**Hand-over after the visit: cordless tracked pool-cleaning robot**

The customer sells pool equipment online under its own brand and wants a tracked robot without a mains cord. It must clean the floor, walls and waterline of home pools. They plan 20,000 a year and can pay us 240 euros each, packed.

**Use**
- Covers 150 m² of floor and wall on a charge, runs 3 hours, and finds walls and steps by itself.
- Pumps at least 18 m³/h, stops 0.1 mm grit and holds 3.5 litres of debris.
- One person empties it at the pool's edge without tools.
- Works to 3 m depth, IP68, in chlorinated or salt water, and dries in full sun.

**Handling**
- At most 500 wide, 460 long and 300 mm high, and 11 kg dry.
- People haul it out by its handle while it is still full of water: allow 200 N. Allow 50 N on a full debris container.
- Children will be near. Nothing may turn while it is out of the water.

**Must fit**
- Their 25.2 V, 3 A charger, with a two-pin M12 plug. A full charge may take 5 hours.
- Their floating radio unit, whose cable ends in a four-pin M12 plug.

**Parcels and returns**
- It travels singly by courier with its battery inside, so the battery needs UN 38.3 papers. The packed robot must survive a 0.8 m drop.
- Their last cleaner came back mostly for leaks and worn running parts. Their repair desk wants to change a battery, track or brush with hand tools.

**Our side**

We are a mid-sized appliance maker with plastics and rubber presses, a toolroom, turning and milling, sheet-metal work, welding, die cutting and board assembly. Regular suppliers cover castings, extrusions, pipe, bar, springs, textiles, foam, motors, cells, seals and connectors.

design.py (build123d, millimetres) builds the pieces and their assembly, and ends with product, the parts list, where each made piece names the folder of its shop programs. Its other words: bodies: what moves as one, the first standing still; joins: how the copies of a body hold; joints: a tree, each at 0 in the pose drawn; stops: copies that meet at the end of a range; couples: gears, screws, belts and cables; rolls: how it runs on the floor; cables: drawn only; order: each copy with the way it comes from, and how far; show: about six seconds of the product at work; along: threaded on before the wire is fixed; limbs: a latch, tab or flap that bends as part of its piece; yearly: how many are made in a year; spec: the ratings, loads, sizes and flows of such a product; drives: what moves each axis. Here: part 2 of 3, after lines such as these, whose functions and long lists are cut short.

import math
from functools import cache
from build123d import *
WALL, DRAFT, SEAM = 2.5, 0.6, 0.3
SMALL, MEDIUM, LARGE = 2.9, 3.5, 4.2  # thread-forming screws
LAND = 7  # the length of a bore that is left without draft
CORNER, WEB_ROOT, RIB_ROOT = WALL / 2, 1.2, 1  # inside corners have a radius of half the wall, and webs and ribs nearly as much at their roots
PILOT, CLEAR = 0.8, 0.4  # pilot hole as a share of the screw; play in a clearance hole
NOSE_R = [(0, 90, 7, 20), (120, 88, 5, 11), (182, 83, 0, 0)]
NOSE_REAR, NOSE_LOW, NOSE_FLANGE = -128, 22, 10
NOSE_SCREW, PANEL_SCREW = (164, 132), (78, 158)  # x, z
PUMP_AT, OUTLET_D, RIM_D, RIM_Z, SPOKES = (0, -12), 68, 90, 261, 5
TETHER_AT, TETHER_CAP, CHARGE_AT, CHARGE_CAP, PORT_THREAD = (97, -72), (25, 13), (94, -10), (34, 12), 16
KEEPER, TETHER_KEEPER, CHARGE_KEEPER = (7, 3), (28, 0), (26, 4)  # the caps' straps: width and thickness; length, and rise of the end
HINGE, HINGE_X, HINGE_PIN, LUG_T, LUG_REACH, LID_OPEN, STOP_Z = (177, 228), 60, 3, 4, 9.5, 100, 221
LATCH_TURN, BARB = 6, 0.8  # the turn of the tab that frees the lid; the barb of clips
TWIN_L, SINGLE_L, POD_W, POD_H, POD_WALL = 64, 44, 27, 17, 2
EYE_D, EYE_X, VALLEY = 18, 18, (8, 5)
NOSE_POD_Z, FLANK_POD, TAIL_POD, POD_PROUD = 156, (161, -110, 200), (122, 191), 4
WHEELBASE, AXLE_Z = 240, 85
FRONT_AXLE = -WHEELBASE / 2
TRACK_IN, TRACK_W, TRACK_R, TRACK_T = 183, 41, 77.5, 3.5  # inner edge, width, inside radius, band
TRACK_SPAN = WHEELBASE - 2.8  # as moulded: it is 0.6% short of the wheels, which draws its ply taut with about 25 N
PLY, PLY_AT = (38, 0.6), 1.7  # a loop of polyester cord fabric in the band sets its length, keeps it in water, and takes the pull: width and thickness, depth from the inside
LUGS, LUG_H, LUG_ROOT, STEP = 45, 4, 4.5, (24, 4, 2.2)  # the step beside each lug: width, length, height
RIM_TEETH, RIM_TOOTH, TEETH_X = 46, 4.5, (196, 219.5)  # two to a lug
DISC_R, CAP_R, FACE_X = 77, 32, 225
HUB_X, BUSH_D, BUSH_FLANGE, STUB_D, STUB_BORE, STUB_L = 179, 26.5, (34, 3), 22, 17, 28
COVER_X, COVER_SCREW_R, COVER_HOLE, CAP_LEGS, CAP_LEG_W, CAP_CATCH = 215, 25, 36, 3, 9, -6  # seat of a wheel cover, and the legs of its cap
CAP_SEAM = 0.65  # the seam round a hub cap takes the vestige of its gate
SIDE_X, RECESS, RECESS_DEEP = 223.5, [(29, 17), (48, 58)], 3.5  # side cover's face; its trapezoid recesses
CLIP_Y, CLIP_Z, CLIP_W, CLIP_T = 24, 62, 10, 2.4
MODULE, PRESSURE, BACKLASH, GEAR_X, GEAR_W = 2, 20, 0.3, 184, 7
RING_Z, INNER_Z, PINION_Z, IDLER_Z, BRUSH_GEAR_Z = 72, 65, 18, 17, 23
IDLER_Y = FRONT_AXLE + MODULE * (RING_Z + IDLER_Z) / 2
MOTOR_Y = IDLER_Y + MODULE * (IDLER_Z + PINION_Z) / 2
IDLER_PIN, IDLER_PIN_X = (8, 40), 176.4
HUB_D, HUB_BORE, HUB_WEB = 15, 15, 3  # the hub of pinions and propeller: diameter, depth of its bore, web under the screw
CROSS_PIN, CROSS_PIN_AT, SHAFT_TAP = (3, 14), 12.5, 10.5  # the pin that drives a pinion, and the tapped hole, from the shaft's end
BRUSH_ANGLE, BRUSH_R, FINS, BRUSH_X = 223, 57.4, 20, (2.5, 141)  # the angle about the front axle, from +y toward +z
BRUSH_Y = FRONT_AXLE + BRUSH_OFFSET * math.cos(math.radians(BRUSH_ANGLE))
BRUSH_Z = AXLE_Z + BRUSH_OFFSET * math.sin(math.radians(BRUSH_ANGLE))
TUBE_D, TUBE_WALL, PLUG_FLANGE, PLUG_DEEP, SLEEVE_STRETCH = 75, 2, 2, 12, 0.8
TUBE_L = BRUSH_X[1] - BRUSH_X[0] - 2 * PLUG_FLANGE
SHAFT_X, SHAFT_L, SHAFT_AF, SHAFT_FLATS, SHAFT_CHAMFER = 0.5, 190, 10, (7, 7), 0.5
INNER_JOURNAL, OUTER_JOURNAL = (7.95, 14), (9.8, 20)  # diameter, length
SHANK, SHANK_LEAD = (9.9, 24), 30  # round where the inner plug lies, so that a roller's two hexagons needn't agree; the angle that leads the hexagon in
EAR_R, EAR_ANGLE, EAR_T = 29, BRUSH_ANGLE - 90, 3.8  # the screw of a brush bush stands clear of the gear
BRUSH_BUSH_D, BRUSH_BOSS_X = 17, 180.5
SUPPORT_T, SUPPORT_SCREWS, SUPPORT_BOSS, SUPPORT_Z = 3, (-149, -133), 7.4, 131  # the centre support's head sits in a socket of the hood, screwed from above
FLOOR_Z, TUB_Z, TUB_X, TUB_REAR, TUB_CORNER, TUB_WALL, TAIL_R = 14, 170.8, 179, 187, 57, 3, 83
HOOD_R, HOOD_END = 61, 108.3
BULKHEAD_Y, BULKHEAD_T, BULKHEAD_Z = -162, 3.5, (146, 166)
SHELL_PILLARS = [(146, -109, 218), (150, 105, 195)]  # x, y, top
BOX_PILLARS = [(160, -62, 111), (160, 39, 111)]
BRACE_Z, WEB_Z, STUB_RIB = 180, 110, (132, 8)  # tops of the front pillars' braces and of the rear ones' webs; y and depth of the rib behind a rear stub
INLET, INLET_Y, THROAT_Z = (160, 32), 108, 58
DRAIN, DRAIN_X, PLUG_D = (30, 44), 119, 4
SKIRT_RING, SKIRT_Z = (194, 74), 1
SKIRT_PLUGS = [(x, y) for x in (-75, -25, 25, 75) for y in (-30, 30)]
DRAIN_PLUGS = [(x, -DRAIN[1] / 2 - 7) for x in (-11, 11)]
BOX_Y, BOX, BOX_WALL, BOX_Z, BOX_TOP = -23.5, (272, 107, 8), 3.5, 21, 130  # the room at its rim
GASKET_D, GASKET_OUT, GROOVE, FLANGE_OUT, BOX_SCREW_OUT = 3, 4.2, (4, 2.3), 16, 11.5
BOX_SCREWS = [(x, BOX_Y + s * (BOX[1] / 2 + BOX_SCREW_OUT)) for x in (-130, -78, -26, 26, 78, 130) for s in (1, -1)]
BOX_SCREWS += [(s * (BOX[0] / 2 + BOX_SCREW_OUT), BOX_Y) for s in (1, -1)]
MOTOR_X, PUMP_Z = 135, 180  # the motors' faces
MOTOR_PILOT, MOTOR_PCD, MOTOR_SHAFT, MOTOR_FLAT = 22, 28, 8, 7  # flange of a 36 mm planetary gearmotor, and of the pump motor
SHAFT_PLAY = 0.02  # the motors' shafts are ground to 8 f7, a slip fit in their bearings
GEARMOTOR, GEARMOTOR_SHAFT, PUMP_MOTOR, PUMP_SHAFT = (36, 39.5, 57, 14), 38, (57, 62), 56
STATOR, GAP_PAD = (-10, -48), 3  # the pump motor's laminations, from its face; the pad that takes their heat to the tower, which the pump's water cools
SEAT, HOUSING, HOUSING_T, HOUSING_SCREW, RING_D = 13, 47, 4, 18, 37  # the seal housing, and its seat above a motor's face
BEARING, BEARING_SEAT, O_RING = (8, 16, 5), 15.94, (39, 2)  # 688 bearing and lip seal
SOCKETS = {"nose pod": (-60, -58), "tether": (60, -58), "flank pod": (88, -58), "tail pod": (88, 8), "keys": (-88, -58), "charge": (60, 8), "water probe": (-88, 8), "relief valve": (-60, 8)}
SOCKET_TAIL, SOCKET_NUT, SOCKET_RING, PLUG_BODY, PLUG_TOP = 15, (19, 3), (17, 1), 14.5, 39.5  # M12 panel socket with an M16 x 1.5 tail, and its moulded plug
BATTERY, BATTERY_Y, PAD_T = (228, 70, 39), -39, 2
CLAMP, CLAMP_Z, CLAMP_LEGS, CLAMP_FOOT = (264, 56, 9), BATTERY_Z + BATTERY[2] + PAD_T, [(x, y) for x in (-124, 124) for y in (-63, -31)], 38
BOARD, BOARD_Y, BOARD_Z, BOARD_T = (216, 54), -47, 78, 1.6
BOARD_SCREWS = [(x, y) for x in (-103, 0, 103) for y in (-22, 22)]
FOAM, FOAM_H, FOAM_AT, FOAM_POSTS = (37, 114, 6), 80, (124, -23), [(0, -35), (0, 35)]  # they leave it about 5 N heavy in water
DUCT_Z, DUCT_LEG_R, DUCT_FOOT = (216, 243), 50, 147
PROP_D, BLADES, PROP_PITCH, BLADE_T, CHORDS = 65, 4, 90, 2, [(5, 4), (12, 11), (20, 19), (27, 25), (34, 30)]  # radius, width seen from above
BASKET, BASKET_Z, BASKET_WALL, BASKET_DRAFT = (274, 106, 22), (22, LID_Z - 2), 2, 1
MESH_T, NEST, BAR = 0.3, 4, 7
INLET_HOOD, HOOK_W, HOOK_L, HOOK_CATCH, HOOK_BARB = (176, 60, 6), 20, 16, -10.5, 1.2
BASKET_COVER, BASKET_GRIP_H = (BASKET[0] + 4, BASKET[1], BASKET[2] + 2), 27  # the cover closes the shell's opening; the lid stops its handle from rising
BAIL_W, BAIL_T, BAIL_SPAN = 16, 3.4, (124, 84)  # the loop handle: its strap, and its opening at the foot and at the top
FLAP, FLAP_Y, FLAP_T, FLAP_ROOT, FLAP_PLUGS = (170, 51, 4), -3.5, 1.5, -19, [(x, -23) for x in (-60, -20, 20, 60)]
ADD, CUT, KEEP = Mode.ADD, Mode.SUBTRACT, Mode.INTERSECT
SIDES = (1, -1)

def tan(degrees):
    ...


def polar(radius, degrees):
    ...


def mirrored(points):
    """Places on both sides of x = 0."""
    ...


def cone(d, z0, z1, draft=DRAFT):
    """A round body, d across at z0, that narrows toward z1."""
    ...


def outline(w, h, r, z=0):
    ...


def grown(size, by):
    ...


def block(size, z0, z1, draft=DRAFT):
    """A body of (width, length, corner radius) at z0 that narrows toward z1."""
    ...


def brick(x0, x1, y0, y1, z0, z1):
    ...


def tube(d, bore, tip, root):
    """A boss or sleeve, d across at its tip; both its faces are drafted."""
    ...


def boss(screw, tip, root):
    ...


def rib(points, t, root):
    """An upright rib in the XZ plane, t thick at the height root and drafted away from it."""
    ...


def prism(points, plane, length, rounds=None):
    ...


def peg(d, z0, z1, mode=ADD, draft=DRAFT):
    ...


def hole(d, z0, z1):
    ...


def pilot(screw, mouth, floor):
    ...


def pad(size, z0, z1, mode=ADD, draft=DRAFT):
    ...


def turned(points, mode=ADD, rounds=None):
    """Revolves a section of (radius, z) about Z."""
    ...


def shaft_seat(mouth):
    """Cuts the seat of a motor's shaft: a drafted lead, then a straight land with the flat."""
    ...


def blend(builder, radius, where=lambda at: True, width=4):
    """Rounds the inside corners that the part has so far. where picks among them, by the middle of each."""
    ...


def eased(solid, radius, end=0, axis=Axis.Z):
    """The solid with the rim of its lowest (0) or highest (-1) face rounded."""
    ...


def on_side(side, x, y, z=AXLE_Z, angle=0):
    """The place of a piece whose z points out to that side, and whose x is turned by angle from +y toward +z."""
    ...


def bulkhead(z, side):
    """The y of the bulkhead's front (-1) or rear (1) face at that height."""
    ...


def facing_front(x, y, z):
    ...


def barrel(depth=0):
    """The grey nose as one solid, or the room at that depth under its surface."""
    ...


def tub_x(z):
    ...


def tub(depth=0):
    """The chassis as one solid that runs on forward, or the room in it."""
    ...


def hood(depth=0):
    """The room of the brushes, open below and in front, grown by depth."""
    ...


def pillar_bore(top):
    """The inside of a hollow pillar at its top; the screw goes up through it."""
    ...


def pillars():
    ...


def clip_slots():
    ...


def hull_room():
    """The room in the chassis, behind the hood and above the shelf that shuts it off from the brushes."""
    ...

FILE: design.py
def brush_room():
    with BuildPart() as room:
        add(hood())
        fillet(room.edges().filter_by(Axis.X).sort_by_distance((0, BRUSH_Y - HOOD_R / 2, HOOD_END))[0], TUB_WALL)
        fillet([edge for edge in room.edges() if abs(edge.center().X) > 100 and edge.center().Z > FLOOR_Z and edge.center().Y > -280], TUB_WALL / 2)
    return room.part


def pillar(x, y, top):
    with Locations((x, y)):
        peg(pillar_bore(top) + 4.4, top, FLOOR_Z if y > -90 else BRUSH_Z, draft=-DRAFT)


def make_chassis():
    floor, front_r = FLOOR_Z + TUB_WALL, NOSE_R[-1][1] - WALL - 0.5
    socket = (SUPPORT_BOSS + 0.2, SUPPORT_SCREWS[1] - SUPPORT_SCREWS[0] + SUPPORT_BOSS + 0.2, SUPPORT_BOSS / 2 - 0.2)
    low, high = BULKHEAD_Z
    wall = tub_x(AXLE_Z) - 1
    with BuildPart() as chassis:
        with BuildSketch(Plane.YZ):  # the side walls end inside the nose
            with Locations((FRONT_AXLE + 0.7, AXLE_Z + 1.3)):
                Circle(front_r)
            Polygon((FRONT_AXLE, 0), (200, 0), (200, TUB_Z), (0, TUB_Z), (NOSE_REAR + 1, TUB_Z - 1), (NOSE_REAR + 0.5, AXLE_Z), align=None)
        extrude(amount=200, both=True)
        add(tub(), mode=KEEP)
        add(hull_room(), mode=CUT)
        with Locations((0, BULKHEAD_Y)):
            add(rib([(-wall, HOOD_END), (wall, HOOD_END), (wall, low), (130, low), (100, high), (-100, high), (-130, low), (-wall, low)], BULKHEAD_T, HOOD_END + 4))
        for place in mirrored(SHELL_PILLARS[1:] + BOX_PILLARS):
            pillar(*place)
        with Locations((0, sum(SUPPORT_SCREWS) / 2)):  # the socket of the brushes' centre support
            pad(grown(socket, 2.2), SUPPORT_Z + WALL, HOOD_END, draft=-DRAFT)
        with Locations((0, INLET_Y)):
            pad((INLET[0] + 5, INLET[1] + 5, 5.5), THROAT_Z, FLOOR_Z, draft=-DRAFT)
        blend(chassis, TUB_WALL / 2)
        for x, y, top in mirrored(SHELL_PILLARS[:1]):  # the front pillars are braced to the bulkhead and the hood
            pillar(x, y, top)
            with Locations((x, 0)):
                add(rib([(BULKHEAD_Y, HOOD_END - 10), (y, HOOD_END - 10), (y, BRACE_Z), (y - 12, BRACE_Z), (BULKHEAD_Y, low - 2)], TUB_WALL, HOOD_END + 4), rotation=(0, 0, 90))
            with Locations((0, y)):
                add(rib([(x, AXLE_Z), (0.74 * x, AXLE_Z), (0.75 * x, HOOD_END + 4), (0.9 * x, BRACE_Z - 15), (x, BRACE_Z - 15)], TUB_WALL - 0.3, HOOD_END - 4))
        for x, y, top in mirrored(BOX_PILLARS):  # webs from the box's pillars to the walls
            with Locations((0, y)):
                add(rib([(x, FLOOR_Z), (math.copysign(wall - 1, x), FLOOR_Z), (math.copysign(wall - 1, x), 70), (x, 70)], 2.4, floor))
        for side in SIDES:  # a web from each rear pillar to the wall, and a rib: the rear stub stands between them
            for x, y in (SHELL_PILLARS[1][:2], (wall - 2 - STUB_RIB[1], STUB_RIB[0])):
                with Locations((0, y)):
                    add(rib([(side * a, z) for a, z in ((x - 1, FLOOR_Z + 1), (wall - 1, FLOOR_Z + 1), (wall - 0.5, WEB_Z), (x, WEB_Z))], 3.4, floor))
        with Locations((0, INLET_Y)):
            guide = grown(INLET_HOOD, -BASKET_WALL - 0.25)  # ribs that guide the basket on to the throat
            pad((guide[0], 2.4, 0), floor, THROAT_Z - 4)
            with GridLocations(120, 0, 2, 1):
                pad((2.4, guide[1], 0), floor, THROAT_Z - 4)
        blend(chassis, WEB_ROOT)
        with Locations((0, INLET_Y)), GridLocations(0, 84, 1, 2):  # the basket stands on the throat; these stop it from tilting
            pad((260, 2.2, 0), floor, BASKET_Z[0] - 0.4)
        with Locations((0, BOX_Y)), GridLocations(70, 0, 5, 1):
            pad((2.2, 112, 0), floor, BOX_Z - 1)
        blend(chassis, TUB_WALL / 4, lambda at: at.Z < floor + 0.1 and abs(at.X) < 145 and not INLET_Y - 35 < at.Y < INLET_Y + 35, 0)
        add(brick(-wall, wall, -220, BRUSH_Y - 20, HOOD_END, HOOD_END + TUB_WALL) & barrel(WALL + SEAM))  # the shelf runs on to the nose
        add(brush_room(), mode=CUT)
        with Locations((0, sum(SUPPORT_SCREWS) / 2)):
            pad(socket, SUPPORT_Z, HOOD_END, CUT, -DRAFT)
        add([Pos(x, y) * cone(pillar_bore(top), top - TUB_WALL, FLOOR_Z if y > -90 else BRUSH_Z, -DRAFT) for x, y, top in pillars()], mode=CUT)
        add([Pos(x, y) * cone(LARGE + CLEAR, top - TUB_WALL, top, 0) for x, y, top in pillars()], mode=CUT)
        notches = [(p, LARGE) for p in mirrored([NOSE_SCREW])] + [(p, MEDIUM) for p in mirrored([PANEL_SCREW])] + [((EYE_X, NOSE_POD_Z - 2), 9)]
        add([facing_front(x, BULKHEAD_Y + 3, z) * notch(screw + CLEAR, 6) for (x, z), screw in notches], mode=CUT)
        with Locations(*[(0, y) for y in SUPPORT_SCREWS]):
            hole(MEDIUM + CLEAR, SUPPORT_Z, SUPPORT_Z + WALL)
        with Locations((0, INLET_Y)):
            pad((*INLET, 3), THROAT_Z, FLOOR_Z, CUT, -DRAFT)
            with Locations(*SKIRT_PLUGS):
                hole(PLUG_D, FLOOR_Z, floor)
            with Locations((DRAIN_X, 0), (-DRAIN_X, 0)):
                with GridLocations(DRAIN[0] / 2 + 1, 0, 2, 1):
                    pad((DRAIN[0] / 2 - 1, DRAIN[1], 3), FLOOR_Z, floor, CUT, 0)
                with Locations(*DRAIN_PLUGS):
                    hole(PLUG_D, FLOOR_Z, floor)
        with Locations(*[on_side(side, 0, y) for side in SIDES for y in (FRONT_AXLE, -FRONT_AXLE)]):  # the stubs of the wheel bushes: a tube, ribbed to the screw's boss
            peg(BUSH_FLANGE[0], HUB_X, wall - 0.5, draft=-3)
            peg(2.1 * LARGE, HUB_X + STUB_L, HUB_X, draft=-DRAFT)
            tip, r = HUB_X + STUB_L, STUB_D / 2
            turned([(STUB_BORE / 2 - STUB_L * tan(DRAFT), HUB_X), (STUB_BORE / 2, tip), (r - STUB_L * tan(DRAFT), tip), (r, HUB_X), (r + 2, HUB_X), (r + 2, HUB_X - 0.5), (r - 3, HUB_X - 0.5)], rounds={3: WEB_ROOT})
            with PolarLocations(0, 2, 0, 180):
                pad((STUB_BORE + 2, 2.2, 0), HUB_X, HUB_X + STUB_L)
            with PolarLocations(STUB_D / 2 + 4.5, 2):
                pad((3, 3, 0), HUB_X, HUB_X + 2.5)
            pilot(LARGE, HUB_X + STUB_L, HUB_X)
        with Locations(*[on_side(side, 0, IDLER_Y) for side in SIDES]):
            peg(IDLER_PIN[0] + 6, GEAR_X - 0.4, wall, draft=-2)
            hole(IDLER_PIN[0] - 0.06, IDLER_PIN_X, GEAR_X)
        with Locations(*[on_side(side, 0, BRUSH_Y, BRUSH_Z) for side in SIDES]):
            peg(BRUSH_BUSH_D + 6, BRUSH_BOSS_X, wall, draft=-2)
            hole(BRUSH_BUSH_D, wall - 5, BRUSH_BOSS_X)
            peg(BRUSH_BUSH_D + 1, BRUSH_BOSS_X, BRUSH_BOSS_X - 1, CUT, 30)
        with Locations(*[on_side(side, 0, BRUSH_Y, BRUSH_Z, EAR_ANGLE) * Pos(EAR_R, 0) for side in SIDES]):
            peg(2.4 * SMALL, BRUSH_BOSS_X, wall, draft=-2)
            pilot(SMALL, BRUSH_BOSS_X, wall - 5)
        with Locations(*[on_side(side, 0, MOTOR_Y) for side in SIDES]):
            hole(HUB_D + 1, wall - 3, HUB_X)
        with Locations(*clip_slots()):
            pad((CLIP_W + 0.6, CLIP_T + 1, 0), wall - 4, HUB_X + 1, CUT, 0)
    return chassis.part


def notch(w, length):
    """A slot for a screw, open upward."""
    flare = w / 2 + 16 * tan(1.5)
    return cone(w, 0, length, 0).fuse(prism([(-w / 2, 0), (w / 2, 0), (flare, 16), (-flare, 16)], Plane.XY, length))


def plug(wall=TUB_WALL, up=1):
    """Adds a rubber plug that is pulled through a wall."""
    r = PLUG_D / 2
    turned([(x, up * z) for x, z in [(0, 0), (r, 0), (r, wall), (r + 0.6, wall), (r + 0.6, wall + 0.5), (r - 0.8, wall + 3), (0, wall + 3)]])


def make_inlet_skirt():
    w, h = SKIRT_RING
    with BuildPart() as strip:
        pad((w, h, 3), 0, -2, draft=0)
        pad((w - 26, h - 26, 3), 0, -2, CUT, 0)
        with Locations((0, h / 2 - 2)), GridLocations(w / 8 - 0.5, 0, 8, 1):  # fingers behind the inlet: they skim the floor, so that the water is drawn in past the brushes
            pad((w / 8 - 2, 2, 0), -2, SKIRT_Z - FLOOR_Z, draft=2)
        with Locations(*SKIRT_PLUGS):
            plug()
    return strip.part


def make_drain_flap():
    """Suction holds it shut; out of the pool the water pushes it open."""
    with BuildPart() as flap:
        with Locations((0, -4)):
            pad((DRAIN[0] + 8, DRAIN[1] + 17, 4), 0, -1.5, draft=0)
        with Locations(*DRAIN_PLUGS):
            plug()
    return flap.part


# ======== Gears, wheels and tracks

def involute_gear(teeth, z0, z1, tip=1, root=1.25, play=-BACKLASH / 2):
    """Involute teeth, one of them on +x. tip and root are in modules; play is added to each tooth's thickness."""
    pitch = MODULE * teeth / 2
    base, r1, r0 = pitch * math.cos(math.radians(PRESSURE)), pitch + tip * MODULE, pitch - root * MODULE

    def half(r):
        unwound = [math.tan(a) - a for a in (math.acos(base / pitch), math.acos(min(base / r, 1)))]
        return math.degrees((math.pi * MODULE / 2 + play) / (2 * pitch) + unwound[0] - unwound[1])
    start = max(base + 0.05, r0)
    radii, edges = (start, 0.6 * start + 0.4 * r1, r1), []
    for k in range(teeth):
        angle = 360 * k / teeth
        for side in SIDES:
            edges.append(Edge.make_three_point_arc(*[(*polar(r, angle + side * half(r)), z0) for r in radii]))
            if start > r0:
                edges.append(Edge.make_line(*[(*polar(r, angle + side * half(start)), z0) for r in (r0, start)]))
        edges.append(Edge.make_line(*[(*polar(r1, angle + side * half(r1)), z0) for side in SIDES]))
        edges.append(Edge.make_line(*[(*polar(r0, a), z0) for a in (angle + half(start), angle + 360 / teeth - half(start))]))
    return Solid.extrude(Face(Wire.combine(edges)[0]), (0, 0, z1 - z0))


def spur(teeth, hub):
    """Adds a toothed rim on a web, cored from both sides down to the hub."""
    add(involute_gear(teeth, 0, GEAR_W))
    inner = MODULE * (teeth / 2 - 1.25) - 2.2
    for face, web in ((0, 2), (GEAR_W, GEAR_W - 2)):
        turned([(hub / 2, face), (inner, face), (inner - 0.1, web), (hub / 2 + 0.1, web)], CUT)


PINION_START = MOTOR_X + GEARMOTOR_SHAFT - HUB_BORE - GEAR_X


def make_pinion():
    web = PINION_START + HUB_BORE
    with BuildPart() as pinion:
        spur(PINION_Z, HUB_D)
        peg(HUB_D, 0, PINION_START, draft=1)
        shaft_seat(PINION_START)
        with Locations((0, 0, web - CROSS_PIN_AT)):  # the slot for the cross pin
            pad((CROSS_PIN[0] + 0.05, 2 * HUB_D, 0), CROSS_PIN[0] / 2 + 0.3, -CROSS_PIN[0], CUT, -DRAFT)
        peg(9.4, GEAR_W, web + HUB_WEB, CUT)
    return pinion.part


def make_idler_gear():
    with BuildPart() as idler:
        spur(IDLER_Z, 13)
        hole(IDLER_PIN[0] + 0.2, 0, GEAR_W)
    return idler.part


def make_brush_gear():
    with BuildPart() as gear:
        spur(BRUSH_GEAR_Z, 16)
        add(cone(OUTER_JOURNAL[0] - 0.08, 0, GEAR_W, 0) & block((SHAFT_FLATS[0] - 0.08, 20, 0), 0, GEAR_W, 0), mode=CUT)
    return gear.part


def rim(z, less):
    """The toothed rim that the track lies on."""
    root, tip = TRACK_R - RIM_TOOTH - 0.1 - less, TRACK_R + 0.1 - less
    corners = [(root, -2.1 + less), (tip, -1.35 + less), (tip, 1.35 - less), (root, 2.1 - less)]
    return Wire.make_polygon([Vector(x, y, z).rotate(Axis.Z, 360 * k / RIM_TEETH) for k in range(RIM_TEETH) for x, y in corners])


def make_wheel():
    """One moulding serves all four places: the front ones use its ring of outer and inner teeth."""
    web, end, hub = (GEAR_W + 1, GEAR_W + 4), TEETH_X[1] + 0.5 - GEAR_X, (HUB_X + 3.2 - GEAR_X, HUB_X + STUB_L - 0.4 - GEAR_X)
    inside = 2 * (TRACK_R - RIM_TOOTH - 2.4)
    with BuildPart() as wheel:
        add(involute_gear(RING_Z, 0, web[0]))
        add(involute_gear(INNER_Z, 0, web[0], tip=1.25, root=0.8, play=BACKLASH / 2), mode=CUT)
        add(Solid.make_loft([rim(web[0], 0), rim(end, (end - web[0]) * tan(DRAFT))], ruled=True))
        peg(2 * TRACK_R - 0.4, *web)  # this flange and the wheel cover keep the track's teeth between them
        add(eased(cone(inside, end, web[1], 1), 1.5), mode=CUT)
        peg(BUSH_D + 6, web[0], hub[0])
        peg(BUSH_D + 6, web[1], hub[1])
        blend(wheel, WEB_ROOT, lambda at: math.hypot(at.X, at.Y) < BUSH_D)
        with PolarLocations(0, 6, 30):
            add(rib([(BUSH_D / 2, web[1]), (inside / 2 + 0.5, web[1]), (inside / 2 + 0.5, hub[1] - 2), (BUSH_D / 2, hub[1] - 2)], 2, web[1]))
        with PolarLocations(COVER_SCREW_R, 3):
            add(boss(SMALL, COVER_X - GEAR_X, web[1]))
        with PolarLocations(46, 6):  # the water runs out here
            hole(18, *web)
        peg(BUSH_D + 0.3, *hub, CUT)
    return wheel.part


def make_wheel_bush():
    with BuildPart() as bush:
        peg(BUSH_FLANGE[0], 0, BUSH_FLANGE[1])
        peg(BUSH_D, BUSH_FLANGE[1], STUB_L - 0.1)
        peg(STUB_D + 0.15, 0, STUB_L, CUT)
        peg(STUB_D + 2 * WEB_ROOT + 0.3, 0, 2 * WEB_ROOT, CUT, 45)  # it leads the bush on, and clears the stub's root
        with PolarLocations(STUB_D / 2 + 5.8, 2):
            pad((6, 3.3, 0), 0, BUSH_FLANGE[1], CUT, 0)
    return bush.part


def make_retaining_disc():
    with BuildPart() as disc:
        peg(BUSH_D + 6, 0, WALL)
        with PolarLocations(6.5, 4, 45):  # keys between the stub's ribs
            peg(3.4, 0, -3)
        hole(LARGE + CLEAR, 0, WALL)
    return disc.part


def cap_legs(points, width=CAP_LEG_W, draft=3):
    """Arcs of a section of (radius, z), where a hub cap's legs stand; they narrow downward."""
    arcs = Solid.revolve(Face(Wire.make_polygon([(r, 0, z) for r, z in points])), 360, Axis.Z)
    leg = arcs & Pos(-CAP_R, 0) * block((20, width, 0), WALL, CAP_CATCH - 4, draft)
    return [leg.rotate(Axis.Z, 360 * k / CAP_LEGS) for k in range(CAP_LEGS)]


def make_wheel_cover():
    top, edge = FACE_X - COVER_X, TEETH_X[1] + 0.8 - COVER_X
    with BuildPart() as cover:
        turned([(COVER_HOLE / 2, 0), (CAP_R + 2.6, 0), (CAP_R + 2.8, edge - 2.3), (41, edge - 2.2), (57, top - 2.5), (DISC_R - 2.7, top - 2.6), (DISC_R - 2.5, edge), (DISC_R, edge),
                (DISC_R - 0.1, top - 0.2), (56.5, top), (40.5, edge + 0.3), (CAP_R + CAP_SEAM + 0.1, edge + 0.2), (CAP_R + CAP_SEAM, WALL), (COVER_HOLE / 2, WALL)], rounds={3: 20, 4: 20, 8: 3, 9: 22, 10: 18, 12: CAP_SEAM})
        turned([(CAP_R + 0.3, 0), (CAP_R + 0.37, CAP_CATCH), (CAP_R + 2.4, CAP_CATCH), (CAP_R + 2.6, 0)])  # the cap's legs catch under this skirt
        blend(cover, WEB_ROOT / 2, lambda at: at.Z < edge - 1, 0)
        with PolarLocations(COVER_SCREW_R, 3):
            hole(SMALL + CLEAR, 0, WALL)
        add(cap_legs([(CAP_R - 2.6, 0), (CAP_R + 0.3, 0), (CAP_R + 0.3, WALL), (CAP_R - 2.6, WALL)], CAP_LEG_W + 0.5, 0), mode=CUT)
    return cover.part


def make_hub_cap():
    r, top, catch = CAP_R, FACE_X - COVER_X - 0.5, CAP_CATCH - 0.2
    with BuildPart() as cap:
        turned([(0, top - 2), (r - 2.2, top - 2), (r - 2, WALL), (r, WALL), (r - 0.15, top - 1.5), (r - 1.8, top), (0, top)], rounds={1: 1})
        add(cap_legs([(r - 1.9, WALL), (r - 1.6, catch - 3), (r - 0.1, catch - 3), (r + 1, catch - 0.7), (r + 1, catch), (r + 0.1, catch), (r, WALL)]))
    return cap.part


def track_place(share):
    """A place on the inside of the track, from the top of one wheel on: x runs along the track and y out of it."""
    pitch = 2 * TRACK_SPAN / (2 * LUGS - RIM_TEETH)
    arc, run, turn = RIM_TEETH * pitch / 2, share * 2 * LUGS * pitch, 0
    if run >= TRACK_SPAN + arc:
        run, turn = run - TRACK_SPAN - arc, 180
    return Rot(0, 0, turn) * Pos(min(run, TRACK_SPAN) - TRACK_SPAN / 2, 0) * Rot(0, 0, -180 * max(run - TRACK_SPAN, 0) / arc) * Pos(0, TRACK_R)


def make_track_ply():
    with BuildPart() as ply:
        with BuildSketch():
            SlotCenterToCenter(TRACK_SPAN, 2 * (TRACK_R + PLY_AT + PLY[1]))
            SlotCenterToCenter(TRACK_SPAN, 2 * (TRACK_R + PLY_AT), mode=CUT)
        extrude(amount=PLY[0])
    return ply.part


def make_track():
    band, (step_w, step_l, step_h) = TRACK_T - 0.5, STEP
    with BuildPart() as lug:
        add(prism([(-LUG_ROOT / 2, band), (LUG_ROOT / 2, band), (1.2, TRACK_T + LUG_H), (-1.2, TRACK_T + LUG_H)], Plane.XY, TRACK_W))
        add(prism([(TRACK_T + 1.2, TRACK_W), (TRACK_T + LUG_H + 0.5, TRACK_W - 6), (10, TRACK_W)], Plane.YZ.offset(-5), 10), mode=CUT)
        add(prism([(0, band), (0, TRACK_T + step_h), (-step_l - 1, TRACK_T + step_h), (-step_l - 2, band)], Plane.XY.offset((TRACK_W - step_w) / 2), step_w))
    tooth = prism([(-3.75, 0.5), (-2.65, -RIM_TOOTH + 0.1), (2.65, -RIM_TOOTH + 0.1), (3.75, 0.5)], Plane.XY.offset(TEETH_X[0] - TRACK_IN), TEETH_X[1] - TEETH_X[0])
    with BuildPart() as track:
        with BuildSketch():
            SlotCenterToCenter(TRACK_SPAN, 2 * (TRACK_R + TRACK_T))
            SlotCenterToCenter(TRACK_SPAN, 2 * TRACK_R, mode=CUT)
        extrude(amount=TRACK_W)
        add(make_track_ply(), mode=CUT)
        with Locations(*[track_place(k / LUGS) for k in range(LUGS)]):
            add(lug.part)
        with Locations(*[track_place(k / LUGS / 2) for k in range(2 * LUGS)]):
            add(tooth)
    return track.part


def recess(up, depth=0):
    """One of the two trapezoids sunk into a side cover."""
    def level(z, inset):
        (x0, y0), (x1, y1) = RECESS
        wire = Wire.make_polygon([(x, up * y, z) for x, y in [(x0 - 0.7 * inset, y0 + inset), (x1 - 1.6 * inset, y1 - inset), (1.6 * inset - x1, y1 - inset), (0.7 * inset - x0, y0 + inset)]])
        return wire.fillet_2d(3 + depth, wire.vertices())
    face = SIDE_X - HUB_X
    return Solid.make_loft([level(face - RECESS_DEEP - depth, RECESS_DEEP - 0.4 * depth), level(face - depth + 0.5, -0.5 - 0.4 * depth)], ruled=True)


def make_side_cover():
    face, outer = SIDE_X - HUB_X, CLIP_Z + CLIP_T / 2
    with BuildPart() as cover:
        with BuildSketch(Plane.XY.offset(face - WALL)):
            Rectangle(190, 2 * DISC_R)
            with Locations((FRONT_AXLE, 0), (-FRONT_AXLE, 0)):
                Circle(DISC_R + 0.8, mode=CUT)
        extrude(amount=WALL)
        add([recess(up, WALL) for up in SIDES])
        add([recess(up) for up in SIDES], mode=CUT)
        blend(cover, CORNER, width=0)
        for up in SIDES:  # legs that stand on the chassis wall and snap through it
            wall = tub_x(AXLE_Z + up * outer) - HUB_X
            catch, tip, w = wall - TUB_WALL - 0.15, wall - TUB_WALL - 3.5, CLIP_W / 2
            profile = [(outer, face - WALL), (outer, catch), (outer + BARB, catch), (outer + BARB, catch - 0.6), (outer - 1, tip), (outer - 2.1, tip), (outer - 2.6, face - WALL)]
            shape = [(w + 3.5, face), (w + 3, wall), (w, wall), (w - 0.1, tip - 1), (0.1 - w, tip - 1), (-w, wall), (-w - 3, wall), (-w - 3.5, face)]
            with Locations((CLIP_Y, 0), (-CLIP_Y, 0)):
                add(prism([(up * y, z) for y, z in profile], Plane.YZ.offset(-10), 20) & prism(shape, Plane.XZ.offset(-80), 160))
        with Locations((IDLER_Y, 0), (-IDLER_Y, 0)):  # either one carries the outer end of the idler's pin, and keeps it in
            seat, end = GEAR_X + GEAR_W + 0.4 - HUB_X, IDLER_PIN_X + IDLER_PIN[1] + 0.5 - HUB_X
            peg(IDLER_PIN[0] + 3.8, seat, face - WALL, draft=-DRAFT)
            blend(cover, WALL / 3, lambda at: at.Z > face - WALL - 0.1, 0)
            peg(IDLER_PIN[0] + 0.65, seat, face - WALL, CUT)
            pad((1.4, IDLER_PIN[0] + 1, 0), face - WALL, end)
    return cover.part


# ======== Brushes

def hexagon(across, z0, z1, flare=0):
    levels = ((across, z0), (across + 2 * (z1 - z0) * tan(flare), z1))
    return Solid.make_loft([Wire.make_polygon([(*polar(size / math.sqrt(3), 60 * k), z) for k in range(6)]) for size, z in levels], ruled=True)


def make_brush_sleeve():
    r = TUBE_D / 2
    with BuildPart() as sleeve:
        with BuildSketch():
            Circle(r + 1.6)
            with PolarLocations(0, FINS, 180 / FINS):
                Polygon((r, -1.1), (BRUSH_R, -0.6), (BRUSH_R, 0.6), (r, 1.1), align=None)
            Circle(r - SLEEVE_STRETCH, mode=CUT)
        extrude(amount=BRUSH_X[1] - BRUSH_X[0])
        hole(TUBE_D + 0.6, 0, PLUG_FLANGE)
        hole(TUBE_D + 0.6, PLUG_FLANGE + TUBE_L, 2 * PLUG_FLANGE + TUBE_L)
    return sleeve.part


def make_brush_tube():
    with BuildPart() as pipe:  # PVC pipe 75 x 2
        with BuildSketch():
            Circle(TUBE_D / 2)
            Circle(TUBE_D / 2 - TUBE_WALL, mode=CUT)
        extrude(amount=TUBE_L)
    return pipe.part


def make_brush_plug():
    r, web = TUBE_D / 2 - TUBE_WALL - 0.03, PLUG_DEEP + 2.2  # it is solvent-welded into the tube
    with BuildPart() as end:
        turned([(r - 2, 0), (TUBE_D / 2, 0), (TUBE_D / 2 - 0.1, PLUG_FLANGE), (r, PLUG_FLANGE), (r - 0.12, web - 0.6), (r - 0.6, web), (8.2, web), (8.1, PLUG_DEEP + LAND), (0, PLUG_DEEP + LAND), (0, PLUG_DEEP), (r - 2.2, PLUG_DEEP)], rounds={6: 1.1, 10: 1.1})
        add(hexagon(SHAFT_AF + 0.15, PLUG_DEEP, PLUG_DEEP + LAND, DRAFT), mode=CUT)
        with PolarLocations(21, 6):  # the roller floods through these
            hole(14, PLUG_DEEP, web)
    return end.part


def journal(d, length):
    return [(d / 2 - SHAFT_CHAMFER, 0), (d / 2, SHAFT_CHAMFER), (d / 2, length)]


# The turned ends of a brush shaft: radius, distance from the end
INNER_END = [*journal(*INNER_JOURNAL), (SHANK[0] / 2 - 0.3, INNER_JOURNAL[1]), (SHANK[0] / 2, INNER_JOURNAL[1] + 0.3), (SHANK[0] / 2, SHANK[1]), (SHANK[0] / 2 + 2 * tan(SHANK_LEAD), SHANK[1] + 2)]
OUTER_END = [*journal(*OUTER_JOURNAL), (INNER_END[-1][0], OUTER_JOURNAL[1])]


def make_brush_shaft():
    with BuildPart() as shaft:
        add(hexagon(SHAFT_AF, 0, SHAFT_L))
        turned([(0, 0), *INNER_END, *[(r, SHAFT_L - z) for r, z in OUTER_END[::-1]], (0, SHAFT_L)], KEEP)
        with GridLocations(SHAFT_FLATS[0] + 4, 0, 2, 1):
            pad((4, 12, 0), SHAFT_L - SHAFT_FLATS[1], SHAFT_L, CUT, 0)
    return shaft.part


def make_brush_bush():
    """Its long nose keeps the roller in place along the shaft."""
    r, end, bore = BRUSH_BUSH_D / 2 - 0.05, BRUSH_X[1] - PLUG_DEEP + 0.5 - BRUSH_BOSS_X, OUTER_JOURNAL[0] / 2 + 0.13
    shoulder, top = SHAFT_X + SHAFT_L - OUTER_JOURNAL[1] + 0.4 - BRUSH_BOSS_X, EAR_T - 1
    with BuildPart() as bush:
        with Locations((EAR_R / 2 + 6, 0)):
            pad((EAR_R - 3, 9, 4), 0, top)
        turned([(bore, top), (r + 3, top), (r + 3, 0), (r, 0), (r - 0.07, -7), (r - 0.55, end), (6.4, end), (5.95, shoulder), (bore + 0.1, shoulder), (bore, top - LAND)])
        with Locations((EAR_R, 0)):
            peg(6.4, top, EAR_T)
            hole(SMALL + CLEAR, 0, EAR_T)
    return bush.part


def make_brush_support():
    t, hub, top = SUPPORT_T / 2, BRUSH_X[0] + PLUG_DEEP - 0.4, SUPPORT_Z - BRUSH_Z
    first, second = (y - BRUSH_Y for y in SUPPORT_SCREWS)
    with BuildPart() as support:
        with BuildSketch(Plane.XY.offset(-t)):
            Polygon((-9.5, 0), (9.5, 0), (second + 14, HOOD_R), (first - 11, HOOD_R), align=None)
            Circle(HOOD_R - 0.1, mode=KEEP)
            Circle(10)
            with Locations(((first + second) / 2, top)):
                Rectangle(second - first, 24, align=(Align.CENTER, Align.MAX))
        extrude(amount=SUPPORT_T)
        for x in (first, second):  # the bosses begin clear of the fins
            foot = math.sqrt((HOOD_R - 0.5) ** 2 - max(x - SUPPORT_BOSS / 2, 0) ** 2)
            with Locations(facing_front(x, 0, 0)):
                peg(SUPPORT_BOSS, -top, -foot, draft=0)
                pilot(MEDIUM, -top, -foot - 2)
        peg(13.5, t, hub)
        peg(13.5, -t, -hub)
        hole(INNER_JOURNAL[0] + 0.2, -LAND / 2, LAND / 2)
        for side in SIDES:
            peg(INNER_JOURNAL[0] + 0.2, side * LAND / 2, side * hub, CUT, -DRAFT)
    return support.part


# ======== Dry box

def shaft_port(builder):
    """Adds a motor's seat, whose face is z = 0, and the collar that its seal housing closes."""
    peg(RING_D + 7.4, SEAT, 1.5, draft=-DRAFT)
    fillet(builder.edges(Select.NEW), WEB_ROOT)
    with GridLocations(2 * HOUSING_SCREW, 2 * HOUSING_SCREW, 2, 2):
        peg(2.1 * MEDIUM, SEAT, 1.5, draft=-DRAFT)
        pilot(MEDIUM, SEAT, BOX_WALL - 0.2)
    peg(RING_D, SEAT, BOX_WALL, CUT)
    hole(MOTOR_PILOT + 0.1, -1, BOX_WALL)
    with PolarLocations(MOTOR_PCD / 2, 4, 45):
        hole(3 + CLEAR, -1, BOX_WALL)


def box_room():
    with BuildPart() as room:
        add(Pos(0, BOX_Y) * eased(block(BOX, BOX_TOP, BOX_Z + BOX_WALL), BOX_WALL / 2))
        for side in SIDES:  # the motors' seats, square to their shafts
            seat = [(MOTOR_X + 2, AXLE_Z + 17), (MOTOR_X, AXLE_Z + 17), (MOTOR_X, AXLE_Z - 15), (MOTOR_X - 0.5, BOX_Z), (MOTOR_X + 2, BOX_Z)]
            add(prism([(side * x, z) for x, z in seat], Plane.XZ.offset(-MOTOR_Y - 16), 32), mode=CUT)
    return room.part

def make_dry_box():
    floor, groove = BOX_Z + BOX_WALL, BOX_TOP - GROOVE[1]
    with BuildPart() as box:
        with Locations((0, BOX_Y)):
            add(eased(block(grown(BOX, BOX_WALL), groove, BOX_Z), 1.5 * BOX_WALL))
            pad(grown(BOX, FLANGE_OUT), groove - 3, groove)
            blend(box, BOX_WALL / 2)
            pad(grown(BOX, GASKET_OUT + GROOVE[0] / 2 + 2), groove, BOX_TOP)
        for x, y, top in mirrored(BOX_PILLARS):
            with Locations((x - math.copysign(9, x), y)):
                pad((32, 14, 6), groove - 3, groove)
            with Locations((x, y)):
                add(boss(LARGE, top, groove - 3))
        with Locations(*BOX_SCREWS):
            peg(2.1 * MEDIUM, groove, BOX_TOP)
            peg(2.1 * MEDIUM, groove - 3, BOX_TOP - 12)
            pilot(MEDIUM, BOX_TOP, BOX_TOP - 12)
        add(Pos(0, BOX_Y) * block(grown(BOX, GASKET_OUT + GROOVE[0] / 2), groove, BOX_TOP, 0).cut(block(grown(BOX, GASKET_OUT - GROOVE[0] / 2), groove, BOX_TOP, 0)), mode=CUT)
        with Locations(*[on_side(side, MOTOR_X, MOTOR_Y) for side in SIDES]):
            shaft_port(box)
        add(box_room(), mode=CUT)
        with Locations(*CLAMP_LEGS):
            add(boss(MEDIUM, CLAMP_FOOT, floor))
        with Locations((0, BATTERY_Y + BATTERY[1] / 2 + 2)):  # the battery's cradle
            pad((BATTERY[0], 2.4, 0), floor, floor + 10)
        blend(box, WEB_ROOT, lambda at: at.Z < floor + 0.1 and abs(at.X) < MOTOR_X - 5, 0)
        with Locations((0, BATTERY_Y - BATTERY[1] / 2 - 2.2)), GridLocations(80, 0, 3, 1):
            pad((2.4, 3.6, 0), floor, floor + 10)
        with Locations((0, BATTERY_Y)), GridLocations(BATTERY[0] + 4, 0, 2, 1), Locations((0, 24)):
            pad((2.4, 16, 0), floor, floor + 10)
    return box.part


def make_box_cover():
    top = BOX_TOP + BOX_WALL
    with BuildPart() as cover:
        with Locations((0, BOX_Y)):
            pad(grown(BOX, FLANGE_OUT), BOX_TOP, top)
            add(block(grown(BOX, -0.3), BOX_TOP, BOX_TOP - 3).cut(block(grown(BOX, -2.5), BOX_TOP, BOX_TOP - 3, -DRAFT)))
        with Locations(PUMP_AT):  # the pump motor's tower
            peg(PUMP_MOTOR[0] + 4 + 2 * BOX_WALL, top, PUMP_Z + BOX_WALL)
            peg(PUMP_MOTOR[0] + 4, BOX_TOP, PUMP_Z, CUT)
            blend(cover, WEB_ROOT, lambda at: at.Z > BOX_TOP + 1)
            with Locations((0, 0, PUMP_Z)):
                shaft_port(cover)
            with PolarLocations(DUCT_LEG_R, 4, 45):
                add(boss(MEDIUM, DUCT_FOOT, top))
        with Locations(*mirrored([FOAM_AT])), Locations(*FOAM_POSTS):
            add(tube(8, 4, top + 20, top))
        with Locations(*BOX_SCREWS):
            hole(MEDIUM + CLEAR, BOX_TOP, top)
        with Locations(*SOCKETS.values()):
            hole(PORT_THREAD + 0.2, BOX_TOP, top)  # M16 x 1.5 tails of the M12 panel sockets and the valve
    return cover.part


def make_box_gasket():
    w, h, r = grown(BOX, GASKET_OUT)
    with BuildPart() as gasket:
        with BuildSketch(Plane.XZ):
            with Locations((w / 2, 0)):
                Circle(GASKET_D / 2)
        sweep(path=outline(w, h, r))
    return gasket.part


def make_seal_housing():
    bore, wide, groove = BEARING_SEAT / 2, BEARING[2], (O_RING[0] / 2 - 0.1, O_RING[0] / 2 + 2.6)
    with BuildPart() as housing:
        pad((HOUSING, HOUSING, 5.5), 0, HOUSING_T)
        turned([(RING_D / 2 - 2.2, 0), (RING_D / 2 - 2.1, -4), (RING_D / 2 - 0.6, -4), (RING_D / 2 - 0.15, -3.4), (RING_D / 2 - 0.08, 0)])
        turned([(0, 1 - wide), (bore + 2.6, 1 - wide), (bore + 2.7, 0), (bore + 2.9, HOUSING_T), (bore + 2.8, wide + 3.5), (0, wide + 3.5)])
        turned([(0, 1 - wide), (bore + 0.4, 1 - wide), (bore, 1.4 - wide), (bore, 1), (bore - 1.2, 1), (bore - 1.2, 3), (bore, 3), (bore, wide + 3), (bore + 0.3, wide + 3.5), (0, wide + 3.5)], CUT)
        turned([(groove[0], 0), (groove[1], 0), (groove[1], 0.77 * O_RING[1]), (groove[0], 0.77 * O_RING[1])], CUT)
        with GridLocations(2 * HOUSING_SCREW, 2 * HOUSING_SCREW, 2, 2):
            hole(MEDIUM + CLEAR, 0, HOUSING_T)
    return housing.part


def hollow_leg(top, foot):
    """Adds a leg whose screw goes down inside it."""
    peg(12.2, foot, top, draft=-DRAFT)
    peg(7.8, foot + WALL, top, CUT, -DRAFT)
    hole(MEDIUM + CLEAR, foot, foot + WALL)


BATTERY_LEAD = (-BATTERY[0] / 2 + 2.5, BOARD_Y)


def make_battery_clamp():
    with BuildPart() as clamp:
        with Locations((0, BOARD_Y)):
            pad(CLAMP, 0, WALL)
            with Locations(*BOARD_SCREWS):
                peg(2.1 * SMALL, BOARD_Z - CLAMP_Z, WALL, draft=-DRAFT)
                pilot(SMALL, BOARD_Z - CLAMP_Z, 0)
            with GridLocations(0, 24, 1, 2):
                pad((196, 1.8, 0), WALL, WALL + 3.5)
        with Locations(*CLAMP_LEGS):
            hollow_leg(WALL, CLAMP_FOOT - CLAMP_Z)
        with Locations(BATTERY_LEAD):
            hole(14, 0, WALL)  # it passes the pack's XT30 plug, 11 across its corners
    return clamp.part


def make_battery_pad():
    with BuildPart() as foam:
        with BuildSketch():
            RectangleRounded(180, 40, 4)
        extrude(amount=1.5 * PAD_T)
    return foam.part


def make_main_board():
    with BuildPart() as board:
        with BuildSketch():
            RectangleRounded(*BOARD, 2)
            with Locations(*BOARD_SCREWS):
                Circle(1.6, mode=CUT)
        extrude(amount=BOARD_T)
    return board.part


def make_buoyancy_block():
    with BuildPart() as foam:
        pad(FOAM, 0, FOAM_H, draft=1)
        fillet(foam.edges().group_by(Axis.Z)[-1], 3)
        with Locations(*FOAM_POSTS):
            peg(8.2, 0, 21, CUT, 1)
    return foam.part


# ======== Pump

def blade():
    """One blade, of even pitch. It turns anticlockwise as seen from above, so that its drag tightens the screw."""
    sections = []
    for r, chord in CHORDS:
        c, mid = chord / 2, (HUB_BORE + HUB_WEB) / 2
        rise = c * PROP_PITCH / (2 * math.pi * r)
        t = BLADE_T / 2 * math.hypot(1, rise / c)
        corners = [(-c, mid + rise + t), (c, mid - rise + t), (c, mid - rise - t), (-c, mid + rise - t)]
        sections.append(Wire.make_polygon([(r, y, z) for y, z in corners]))
    return Solid.make_loft(sections)


def make_propeller():
    with BuildPart() as propeller:
        with PolarLocations(0, BLADES):
            add(blade())
        peg(PROP_D, 0, HUB_BORE + HUB_WEB, KEEP, 0)
        peg(HUB_D, 0, HUB_BORE + HUB_WEB)
        shaft_seat(0)
    return propeller.part


def make_pump_duct():
    r, top = OUTLET_D / 2, DUCT_Z[1] - DUCT_Z[0]
    with BuildPart() as duct:
        turned([(r + 0.2, 0), (DUCT_LEG_R + 9, 0), (DUCT_LEG_R + 9, WALL), (r + 2.7, WALL), (r + 2.2, top), (r - 0.1, top)], rounds={0: 5.5, 3: 3})
        with PolarLocations(DUCT_LEG_R, 4, 45):
            hollow_leg(WALL, DUCT_FOOT - DUCT_Z[0])
    return duct.part


# ======== Filter basket

BASKET_H = BASKET_Z[1] - BASKET_Z[0]
HOOD_TOP = THROAT_Z - BASKET_Z[0] + BASKET_WALL


def basket_block(inset, z0=0, z1=BASKET_H):
    return block(grown(BASKET, -inset - (BASKET_H - z1) * tan(BASKET_DRAFT)), z1, z0, BASKET_DRAFT)


def mesh(inset):
    """A sleeve of cloth that lines a frame. It is heat-welded round each window, after the frame has shrunk"""
    with BuildPart() as cloth:
        add(basket_block(inset + BASKET_WALL, 9, BASKET_H - 13))
        add(basket_block(inset + BASKET_WALL + MESH_T, 8, BASKET_H - 12), mode=CUT)
    return cloth.part


def filter_windows():
    wide, short, high = (BASKET[0] - 2 * BASKET[2] - 3 * BAR - 4) / 4, BASKET[1] - 2 * BASKET[2] - 4, (BASKET_H - 32 - BAR) / 2
    with Locations(facing_front(0, 0, BASKET_H / 2 - 2)), GridLocations(wide + BAR, high + BAR, 4, 2):
        pad((wide, high, 3), -BASKET[1], BASKET[1], CUT, 0)
    with Locations(on_side(1, 0, 0, BASKET_H / 2 - 2)), GridLocations(0, high + BAR, 1, 2):
        pad((short, high, 3), -BASKET[0], BASKET[0], CUT, 0)


def spigot(inset, root, tip):
    """A lip that goes into the inner filter."""
    size = grown(BASKET, -inset)
    return block(size, root, tip, BASKET_DRAFT).cut(block(grown(size, -1.6), root, tip, -DRAFT))


def make_fine_mesh():
    return mesh(0)


def make_coarse_mesh():
    return mesh(NEST)


def make_filter_basket():
    with BuildPart() as basket:
        add(basket_block(0))
        add(basket_block(BASKET_WALL, BASKET_WALL), mode=CUT)
        filter_windows()
        pad(INLET_HOOD, 0, HOOD_TOP)
        pad(grown(INLET_HOOD, -BASKET_WALL), 0, HOOD_TOP - BASKET_WALL, CUT)
        pad((*INLET, 3), HOOD_TOP - BASKET_WALL, HOOD_TOP, CUT, 0)
        with Locations(*FLAP_PLUGS):
            hole(PLUG_D, HOOD_TOP - BASKET_WALL, HOOD_TOP)
        add(spigot(NEST + BASKET_WALL + 0.25 + BASKET_H * tan(BASKET_DRAFT), BASKET_WALL, BASKET_WALL + 3))  # it places the inner filter
        with Locations(*[on_side(side, BASKET[0] / 2, 0, BASKET_H + HOOK_CATCH - 2) for side in SIDES]):  # blind pockets for the cover's hooks
            pad((HOOK_W + 2, 4.4, 0), -HOOK_BARB - 0.2, 1, CUT, 0)
    return basket.part


def make_inner_filter():
    with BuildPart() as frame:
        add(basket_block(NEST, BASKET_WALL))
        add(basket_block(NEST + BASKET_WALL), mode=CUT)
        filter_windows()
    return frame.part


def bail_sill(y):
    """The cover's top falls from under the handle to its edge, as draft for the slide."""
    return BASKET_WALL + (y + BASKET[1] / 2) * tan(DRAFT)


def bail_opening():
    """The room for the fingers under the handle; it widens toward -y."""
    def section(y):
        by, (foot, top), high = -y * tan(2 * DRAFT), BAIL_SPAN, BASKET_GRIP_H - BAIL_T
        wire = Wire.make_polygon([(x, y, z) for x, z in ((-foot / 2 - by, bail_sill(y)), (foot / 2 + by, bail_sill(y)), (top / 2 + by, high + by), (-top / 2 - by, high + by))])
        return wire.fillet_2d(10, wire.vertices().group_by(Axis.Z)[-1])
    return Solid.make_loft([section(BAIL_W), section(-BASKET[1])], ruled=True)


def hook_taper():
    """The hooks' width: it narrows downward, where the mould's halves shut on each other."""
    half = [(HOOK_W / 2 + (z - HOOK_CATCH) * tan(3), z) for z in (-HOOK_L - 1, BASKET_WALL + 1)]
    return prism(half + [(-y, z) for y, z in half[::-1]], Plane.YZ.offset(-BASKET[0]), 2 * BASKET[0])


def make_basket_cover():
    x, catch = BASKET[0] / 2, HOOK_CATCH
    hook = [(x + 0.1, 0), (x - 0.02, catch), (x - 0.1 - HOOK_BARB, catch), (x - 0.1 - HOOK_BARB, catch - 0.6), (x + 0.8, -HOOK_L), (x + 1.5, -HOOK_L), (x + 1.7, 0), (x + 1.7, BASKET_WALL), (x + 0.1, BASKET_WALL)]
    with BuildPart() as cover:
        pad(BASKET_COVER, 0, BASKET_WALL)
        add(spigot(NEST + BASKET_WALL + 0.25, 0, -6))
        foot, top = (span / 2 + share * BAIL_T for span, share in zip(BAIL_SPAN, (1.3, 0.4)))
        arch = prism([(-foot, BASKET_WALL), (foot, BASKET_WALL), (top, BASKET_GRIP_H), (-top, BASKET_GRIP_H)], Plane.XZ.offset(-BAIL_W), 2 * BAIL_W, {2: 10 + BAIL_T, 3: 10 + BAIL_T})
        add(arch & block((BASKET[0], BAIL_W, 0), 0, 2 * BASKET_GRIP_H))
        add(rib([(-125, BASKET_WALL), (125, BASKET_WALL), (120, 5), (top, BASKET_GRIP_H - 3), (-top, BASKET_GRIP_H - 3), (-120, 5)], 2.2, 0))  # it carries the load from the hooks to the handle
        add(prism([(-BASKET[1] / 2, BASKET_WALL), (BAIL_W, BASKET_WALL), (BAIL_W, bail_sill(BAIL_W))], Plane.YZ.offset(-foot - 1), 2 * foot + 2))
        add(bail_opening(), mode=CUT)
        with Locations((90, 30), (-90, -30)):  # the air leaves here as it sinks
            hole(4, 0, BASKET_WALL)
        for side in SIDES:
            add(prism([(side * a, z) for a, z in hook], Plane.XZ.offset(-HOOK_W), 2 * HOOK_W) & hook_taper())
            with Locations((side * (x - 0.9), 0)):
                pad((2, HOOK_W + 1.2, 0), 0, BASKET_WALL, CUT, 0)
    return cover.part


def make_inlet_flap():
    """The flow lifts it; it falls shut and keeps the dirt in when the pump stops."""
    with BuildPart() as flap:
        with BuildSketch():
            with Locations((0, FLAP_Y)):
                RectangleRounded(*FLAP)
        extrude(amount=FLAP_T)
        with Locations(*FLAP_PLUGS):
            plug(BASKET_WALL, -1)
    return flap.part


# ======== Bought parts

def make_screw(d, length, head, high, point=0.0):
    """Pan head with a cross recess; a thread-forming screw has a point."""
    tip = (0.1 * d, -length) if point else (0.4 * d, -length)
    with BuildPart() as screw:
        turned([(0, -length), tip, (d / 2, (point or 0.1 * d) - length), (d / 2, 0), (head / 2, 0), (head / 2, 0.55 * high), (0.33 * head, high), (0, high)])
        with PolarLocations(0, 2, 0, 180):
            pad((0.55 * head, 0.13 * head, 0), high, 0.4 * high, CUT, 0)
    return screw.part


def make_nut(d, across, high):
    with BuildPart() as nut:
        add(hexagon(across, 0, high))
        hole(d, 0, high)
    return nut.part


def make_ring(bore, d, high):
    with BuildPart() as sleeve:
        peg(d, 0, high, draft=0)
        if bore:
            hole(bore, 0, high)
    return sleeve.part


def make_o_ring(bore, cord):
    with BuildPart() as seal:
        Torus((bore + cord) / 2, cord / 2)
    return seal.part


def make_lip_seal():
    """The sprung lip faces the water; the room between it and the second lip is packed with grease."""
    r, outer, w = (MOTOR_SHAFT - SHAFT_PLAY) / 2, BEARING[1] / 2, BEARING[2]
    with BuildPart() as seal:
        turned([(r, 0), (outer, 0), (outer, w), (outer - 1.1, w), (outer - 1.1, 1.4), (r + 1.8, 1.4), (r + 1.8, w - 0.3), (r + 0.9, w - 0.3), (r, 0.75 * w), (r, 0.65 * w), (r + 0.9, 1.4), (r, 0.4)])
    return seal.part


def motor_flange():
    peg(MOTOR_PILOT, 0, 2.5, draft=0)
    with PolarLocations(MOTOR_PCD / 2, 4, 45):
        hole(3, -7, 0)
    hole(MOTOR_SHAFT + 0.2, -7, 2.5)


def make_gearbox():
    with BuildPart() as gearbox:
        peg(GEARMOTOR[0], 0, -GEARMOTOR[1], draft=0)
        chamfer(gearbox.edges(), 0.4)
        motor_flange()
    return gearbox.part


def make_drive_motor():
    d, gear, can, encoder = GEARMOTOR
    with BuildPart() as motor:
        peg(d - 0.2, -gear, -gear - can, draft=0)
        peg(0.9 * d, -gear - can, -gear - can - encoder, draft=0)
        with Locations((-7, 0)):  # six-way plug
            pad((5, 15, 0), -gear - can - encoder, -gear - can - encoder - 4.5, draft=0)
    return motor.part


def make_pump_motor():
    d, length = PUMP_MOTOR
    with BuildPart() as motor:
        turned([(0, 0), (d / 2, 0), (d / 2, STATOR[0]), (d / 2 - 0.6, STATOR[0]), (d / 2 - 0.6, STATOR[1]), (d / 2, STATOR[1]), (d / 2, 2 - length), (d / 2 - 2, -length), (0, -length)])
        motor_flange()
    return motor.part


def make_gap_pad():
    r = PUMP_MOTOR[0] / 2 - 0.6
    with BuildPart() as sleeve:
        turned([(r, STATOR[0]), (r + GAP_PAD, STATOR[0]), (r + GAP_PAD, STATOR[1]), (r, STATOR[1])])
    return sleeve.part


def make_motor_shaft(length, pinned=False):
    """The seal's lips pass over its end: the flat runs out in a ramp, and the cross hole is countersunk."""
    r, flat, start = MOTOR_SHAFT / 2, MOTOR_FLAT - MOTOR_SHAFT / 2, length - LAND - 0.5
    with BuildPart() as shaft:
        peg(MOTOR_SHAFT - SHAFT_PLAY, -7, length, draft=0)
        chamfer(shaft.edges().group_by(Axis.Z)[-1], 0.4)
        add(prism([(flat, length), (flat, start), (flat + 2, start - 2 / tan(20)), (flat + 2, length)], Plane.XZ.offset(-r), 2 * r), mode=CUT)
        hole(4, length - SHAFT_TAP, length)
        if pinned:
            with Locations(facing_front(0, 0, length - CROSS_PIN_AT)):
                hole(CROSS_PIN[0], -MOTOR_SHAFT, MOTOR_SHAFT)
                for side in SIDES:
                    peg(CROSS_PIN[0] + 0.8, side * r, side * (r - 0.8), CUT, 30)
    return shaft.part


def make_battery():
    """Twenty-four 18650 cells, two deep, in a shrink sleeve with their protection board."""
    with BuildPart() as pack:
        with BuildSketch(Plane.XZ):
            with Locations((0, BATTERY[2] / 2)):
                RectangleRounded(BATTERY[0], BATTERY[2], 2)
        extrude(amount=BATTERY[1] / 2, both=True)
    return pack.part


def make_desiccant():
    with BuildPart() as bag:
        pad((80, 24, 4), 0, 12, draft=5)
    return bag.part


def make_cross_pin():
    r, end, wall = CROSS_PIN[0] / 2, CROSS_PIN[1] / 2, 0.6
    with BuildPart() as pin:
        turned([(r - wall, -end), (r - wall / 2, -end), (r, wall - end), (r, end - wall), (r - wall / 2, end), (r - wall, end)])
        add(brick(0, r, -0.18, 0.18, -end, end), mode=CUT)
    return pin.part


def make_hinge_pin():
    """Its ridges bite into the outer cheek of the fork."""
    with BuildPart() as pin:
        peg(HINGE_PIN, 0, 12, draft=0)
        chamfer(pin.edges(), 0.4)
        with PolarLocations(HINGE_PIN / 2 - 0.12, 6):
            peg(0.42, 8.5, 11.5, draft=0)
    return pin.part


def panel_fitting(*head):
    """Adds a threaded tail and a flange with a groove for an O-ring. head: the section from there to the axis."""
    groove, deep = (SOCKET_RING[0] / 2 - 0.15, SOCKET_RING[0] / 2 + 1.15), 0.75 * SOCKET_RING[1]
    turned([(0, -SOCKET_TAIL), (PORT_THREAD / 2, -SOCKET_TAIL), (PORT_THREAD / 2, 0), (10, 0), (10, 4), *head])
    turned([(groove[0], 0), (groove[1], 0), (groove[1], deep), (groove[0], deep)], CUT)


def make_socket(pins):
    """Its back is potted."""
    with BuildPart() as socket:
        panel_fitting((6, 4), (6, -5), (4.2, -5), (4.2, 3.5), (0, 3.5))
        with PolarLocations(2.75, pins, 45):
            hole(1, -5, 4)
    return socket.part


def make_water_probe():
    """The motors run only while water joins its two electrodes. They are short, as it stands on the deck."""
    with BuildPart() as probe:
        panel_fitting((7, 4), (0, 8))
        with PolarLocations(5, 2):
            peg(3, 4, 10, draft=0)
    return probe.part


def make_relief_valve():
    """Depth presses it shut; gas from a cell opens it."""
    with BuildPart() as valve:
        panel_fitting((7, 4), (7, 6), (9, 6), (9, 10), (8, 11), (0, 11))
        hole(9, -SOCKET_TAIL, 2)
    return valve.part


def make_lead_plug():
    with BuildPart() as body:
        turned([(4.35, -4.5), (6, -4.5), (6, 4.3), (PLUG_BODY / 2, 4.3), (PLUG_BODY / 2, 16), (6.5, 16), (6.5, 31), (3.8, PLUG_TOP), (0, PLUG_TOP), (0, 3.7), (4.35, 3.7)])
    return body.part


def make_port_cap(d, high, keeper):
    """A strap at its foot keeps it from getting lost."""
    (w, t), (reach, rise) = KEEPER, keeper
    strap = [(d / 2 - 1, 2), (d / 2 + reach / 2, 1), (d / 2 + reach, 1 + rise)]
    with BuildPart() as cap:
        turned([(10.3, 0.2), (d / 2, 0.2), (d / 2, high - 1.2), (d / 2 - 1, high), (0, high), (0, 4), (4.4, 4), (4.4, -3), (6, -3), (6, 4), (10.3, 4)])
        with PolarLocations(d / 2 + 0.5, round(0.7 * d)):
            hole(2.2, 1.5, high)
        peg(w, high, high + 1.5, draft=20)
        add(prism(strap + [(y, z + t) for y, z in strap[::-1]], Plane.YZ.offset(-w / 2), w))
    return cap.part


def make_ranger(eyes):
    with BuildPart() as ranger:
        with Locations(*eyes):
            turned([(0, 6), (EYE_D / 2, 6), (EYE_D / 2, POD_H - 0.4), (EYE_D / 2 - 0.4, POD_H), (0, POD_H)])
        if len(eyes) > 1:
            pad((2 * EYE_X, 8, 0), 6, 8, draft=0)
    return ranger.part


# ======== Places

AXLES = [(side, y) for y in (FRONT_AXLE, -FRONT_AXLE) for side in SIDES]  # front left, front right, rear left, rear right
PINION_ANGLE, BRUSH_PHASE = 180 / PINION_Z, -(INNER_Z / BRUSH_GEAR_Z - 1) * BRUSH_ANGLE  # so that the teeth mesh
PORTS = [*[on_side(side, MOTOR_X, MOTOR_Y) for side in SIDES], Location((*PUMP_AT, PUMP_Z))]  # left motor, right motor, pump
SHAFTS = [*[on_side(side, MOTOR_X, MOTOR_Y, angle=PINION_ANGLE) for side in SIDES], PORTS[2]]
SHAFT_ENDS = [place * Pos(0, 0, length + HUB_WEB) for place, length in zip(SHAFTS, (GEARMOTOR_SHAFT, GEARMOTOR_SHAFT, PUMP_SHAFT))]
BASKET_AT = Location((0, INLET_Y, BASKET_Z[0]))
COVER_TOP = BOX_TOP + BOX_WALL
BOX_PORTS = [Location((*at, COVER_TOP)) for at in SOCKETS.values()]
CROSS_PINS = [place * facing_front(0, 0, GEARMOTOR_SHAFT - CROSS_PIN_AT) for place in SHAFTS[:2]]
BRUSH_BUSHES = [on_side(side, BRUSH_BOSS_X, BRUSH_Y, BRUSH_Z, EAR_ANGLE) for side in SIDES]
UPSIDE_DOWN = Rot(180, 0, 0)


def on_brush(side, x):
    return on_side(side, x, BRUSH_Y, BRUSH_Z, BRUSH_PHASE)


def circle_of(radius, count, start=0):
    return [Pos(*polar(radius, start + 360 * k / count)) for k in range(count)]


def from_behind(x, z):
    return facing_front(x, bulkhead(z, 1) + 0.03, z) * UPSIDE_DOWN


if __name__ == "__main__":
    small_screw, medium_screw, large_screw = make_screw(SMALL, 9.5, 5.5, 2.4, 2.3), make_screw(MEDIUM, 13, 6.6, 2.9, 2.8), make_screw(LARGE, 16, 8, 3.5, 3.4)
    m3_screw, m4_screw = make_screw(3, 8, 5.6, 2.4), make_screw(4, 12, 8, 3.1)
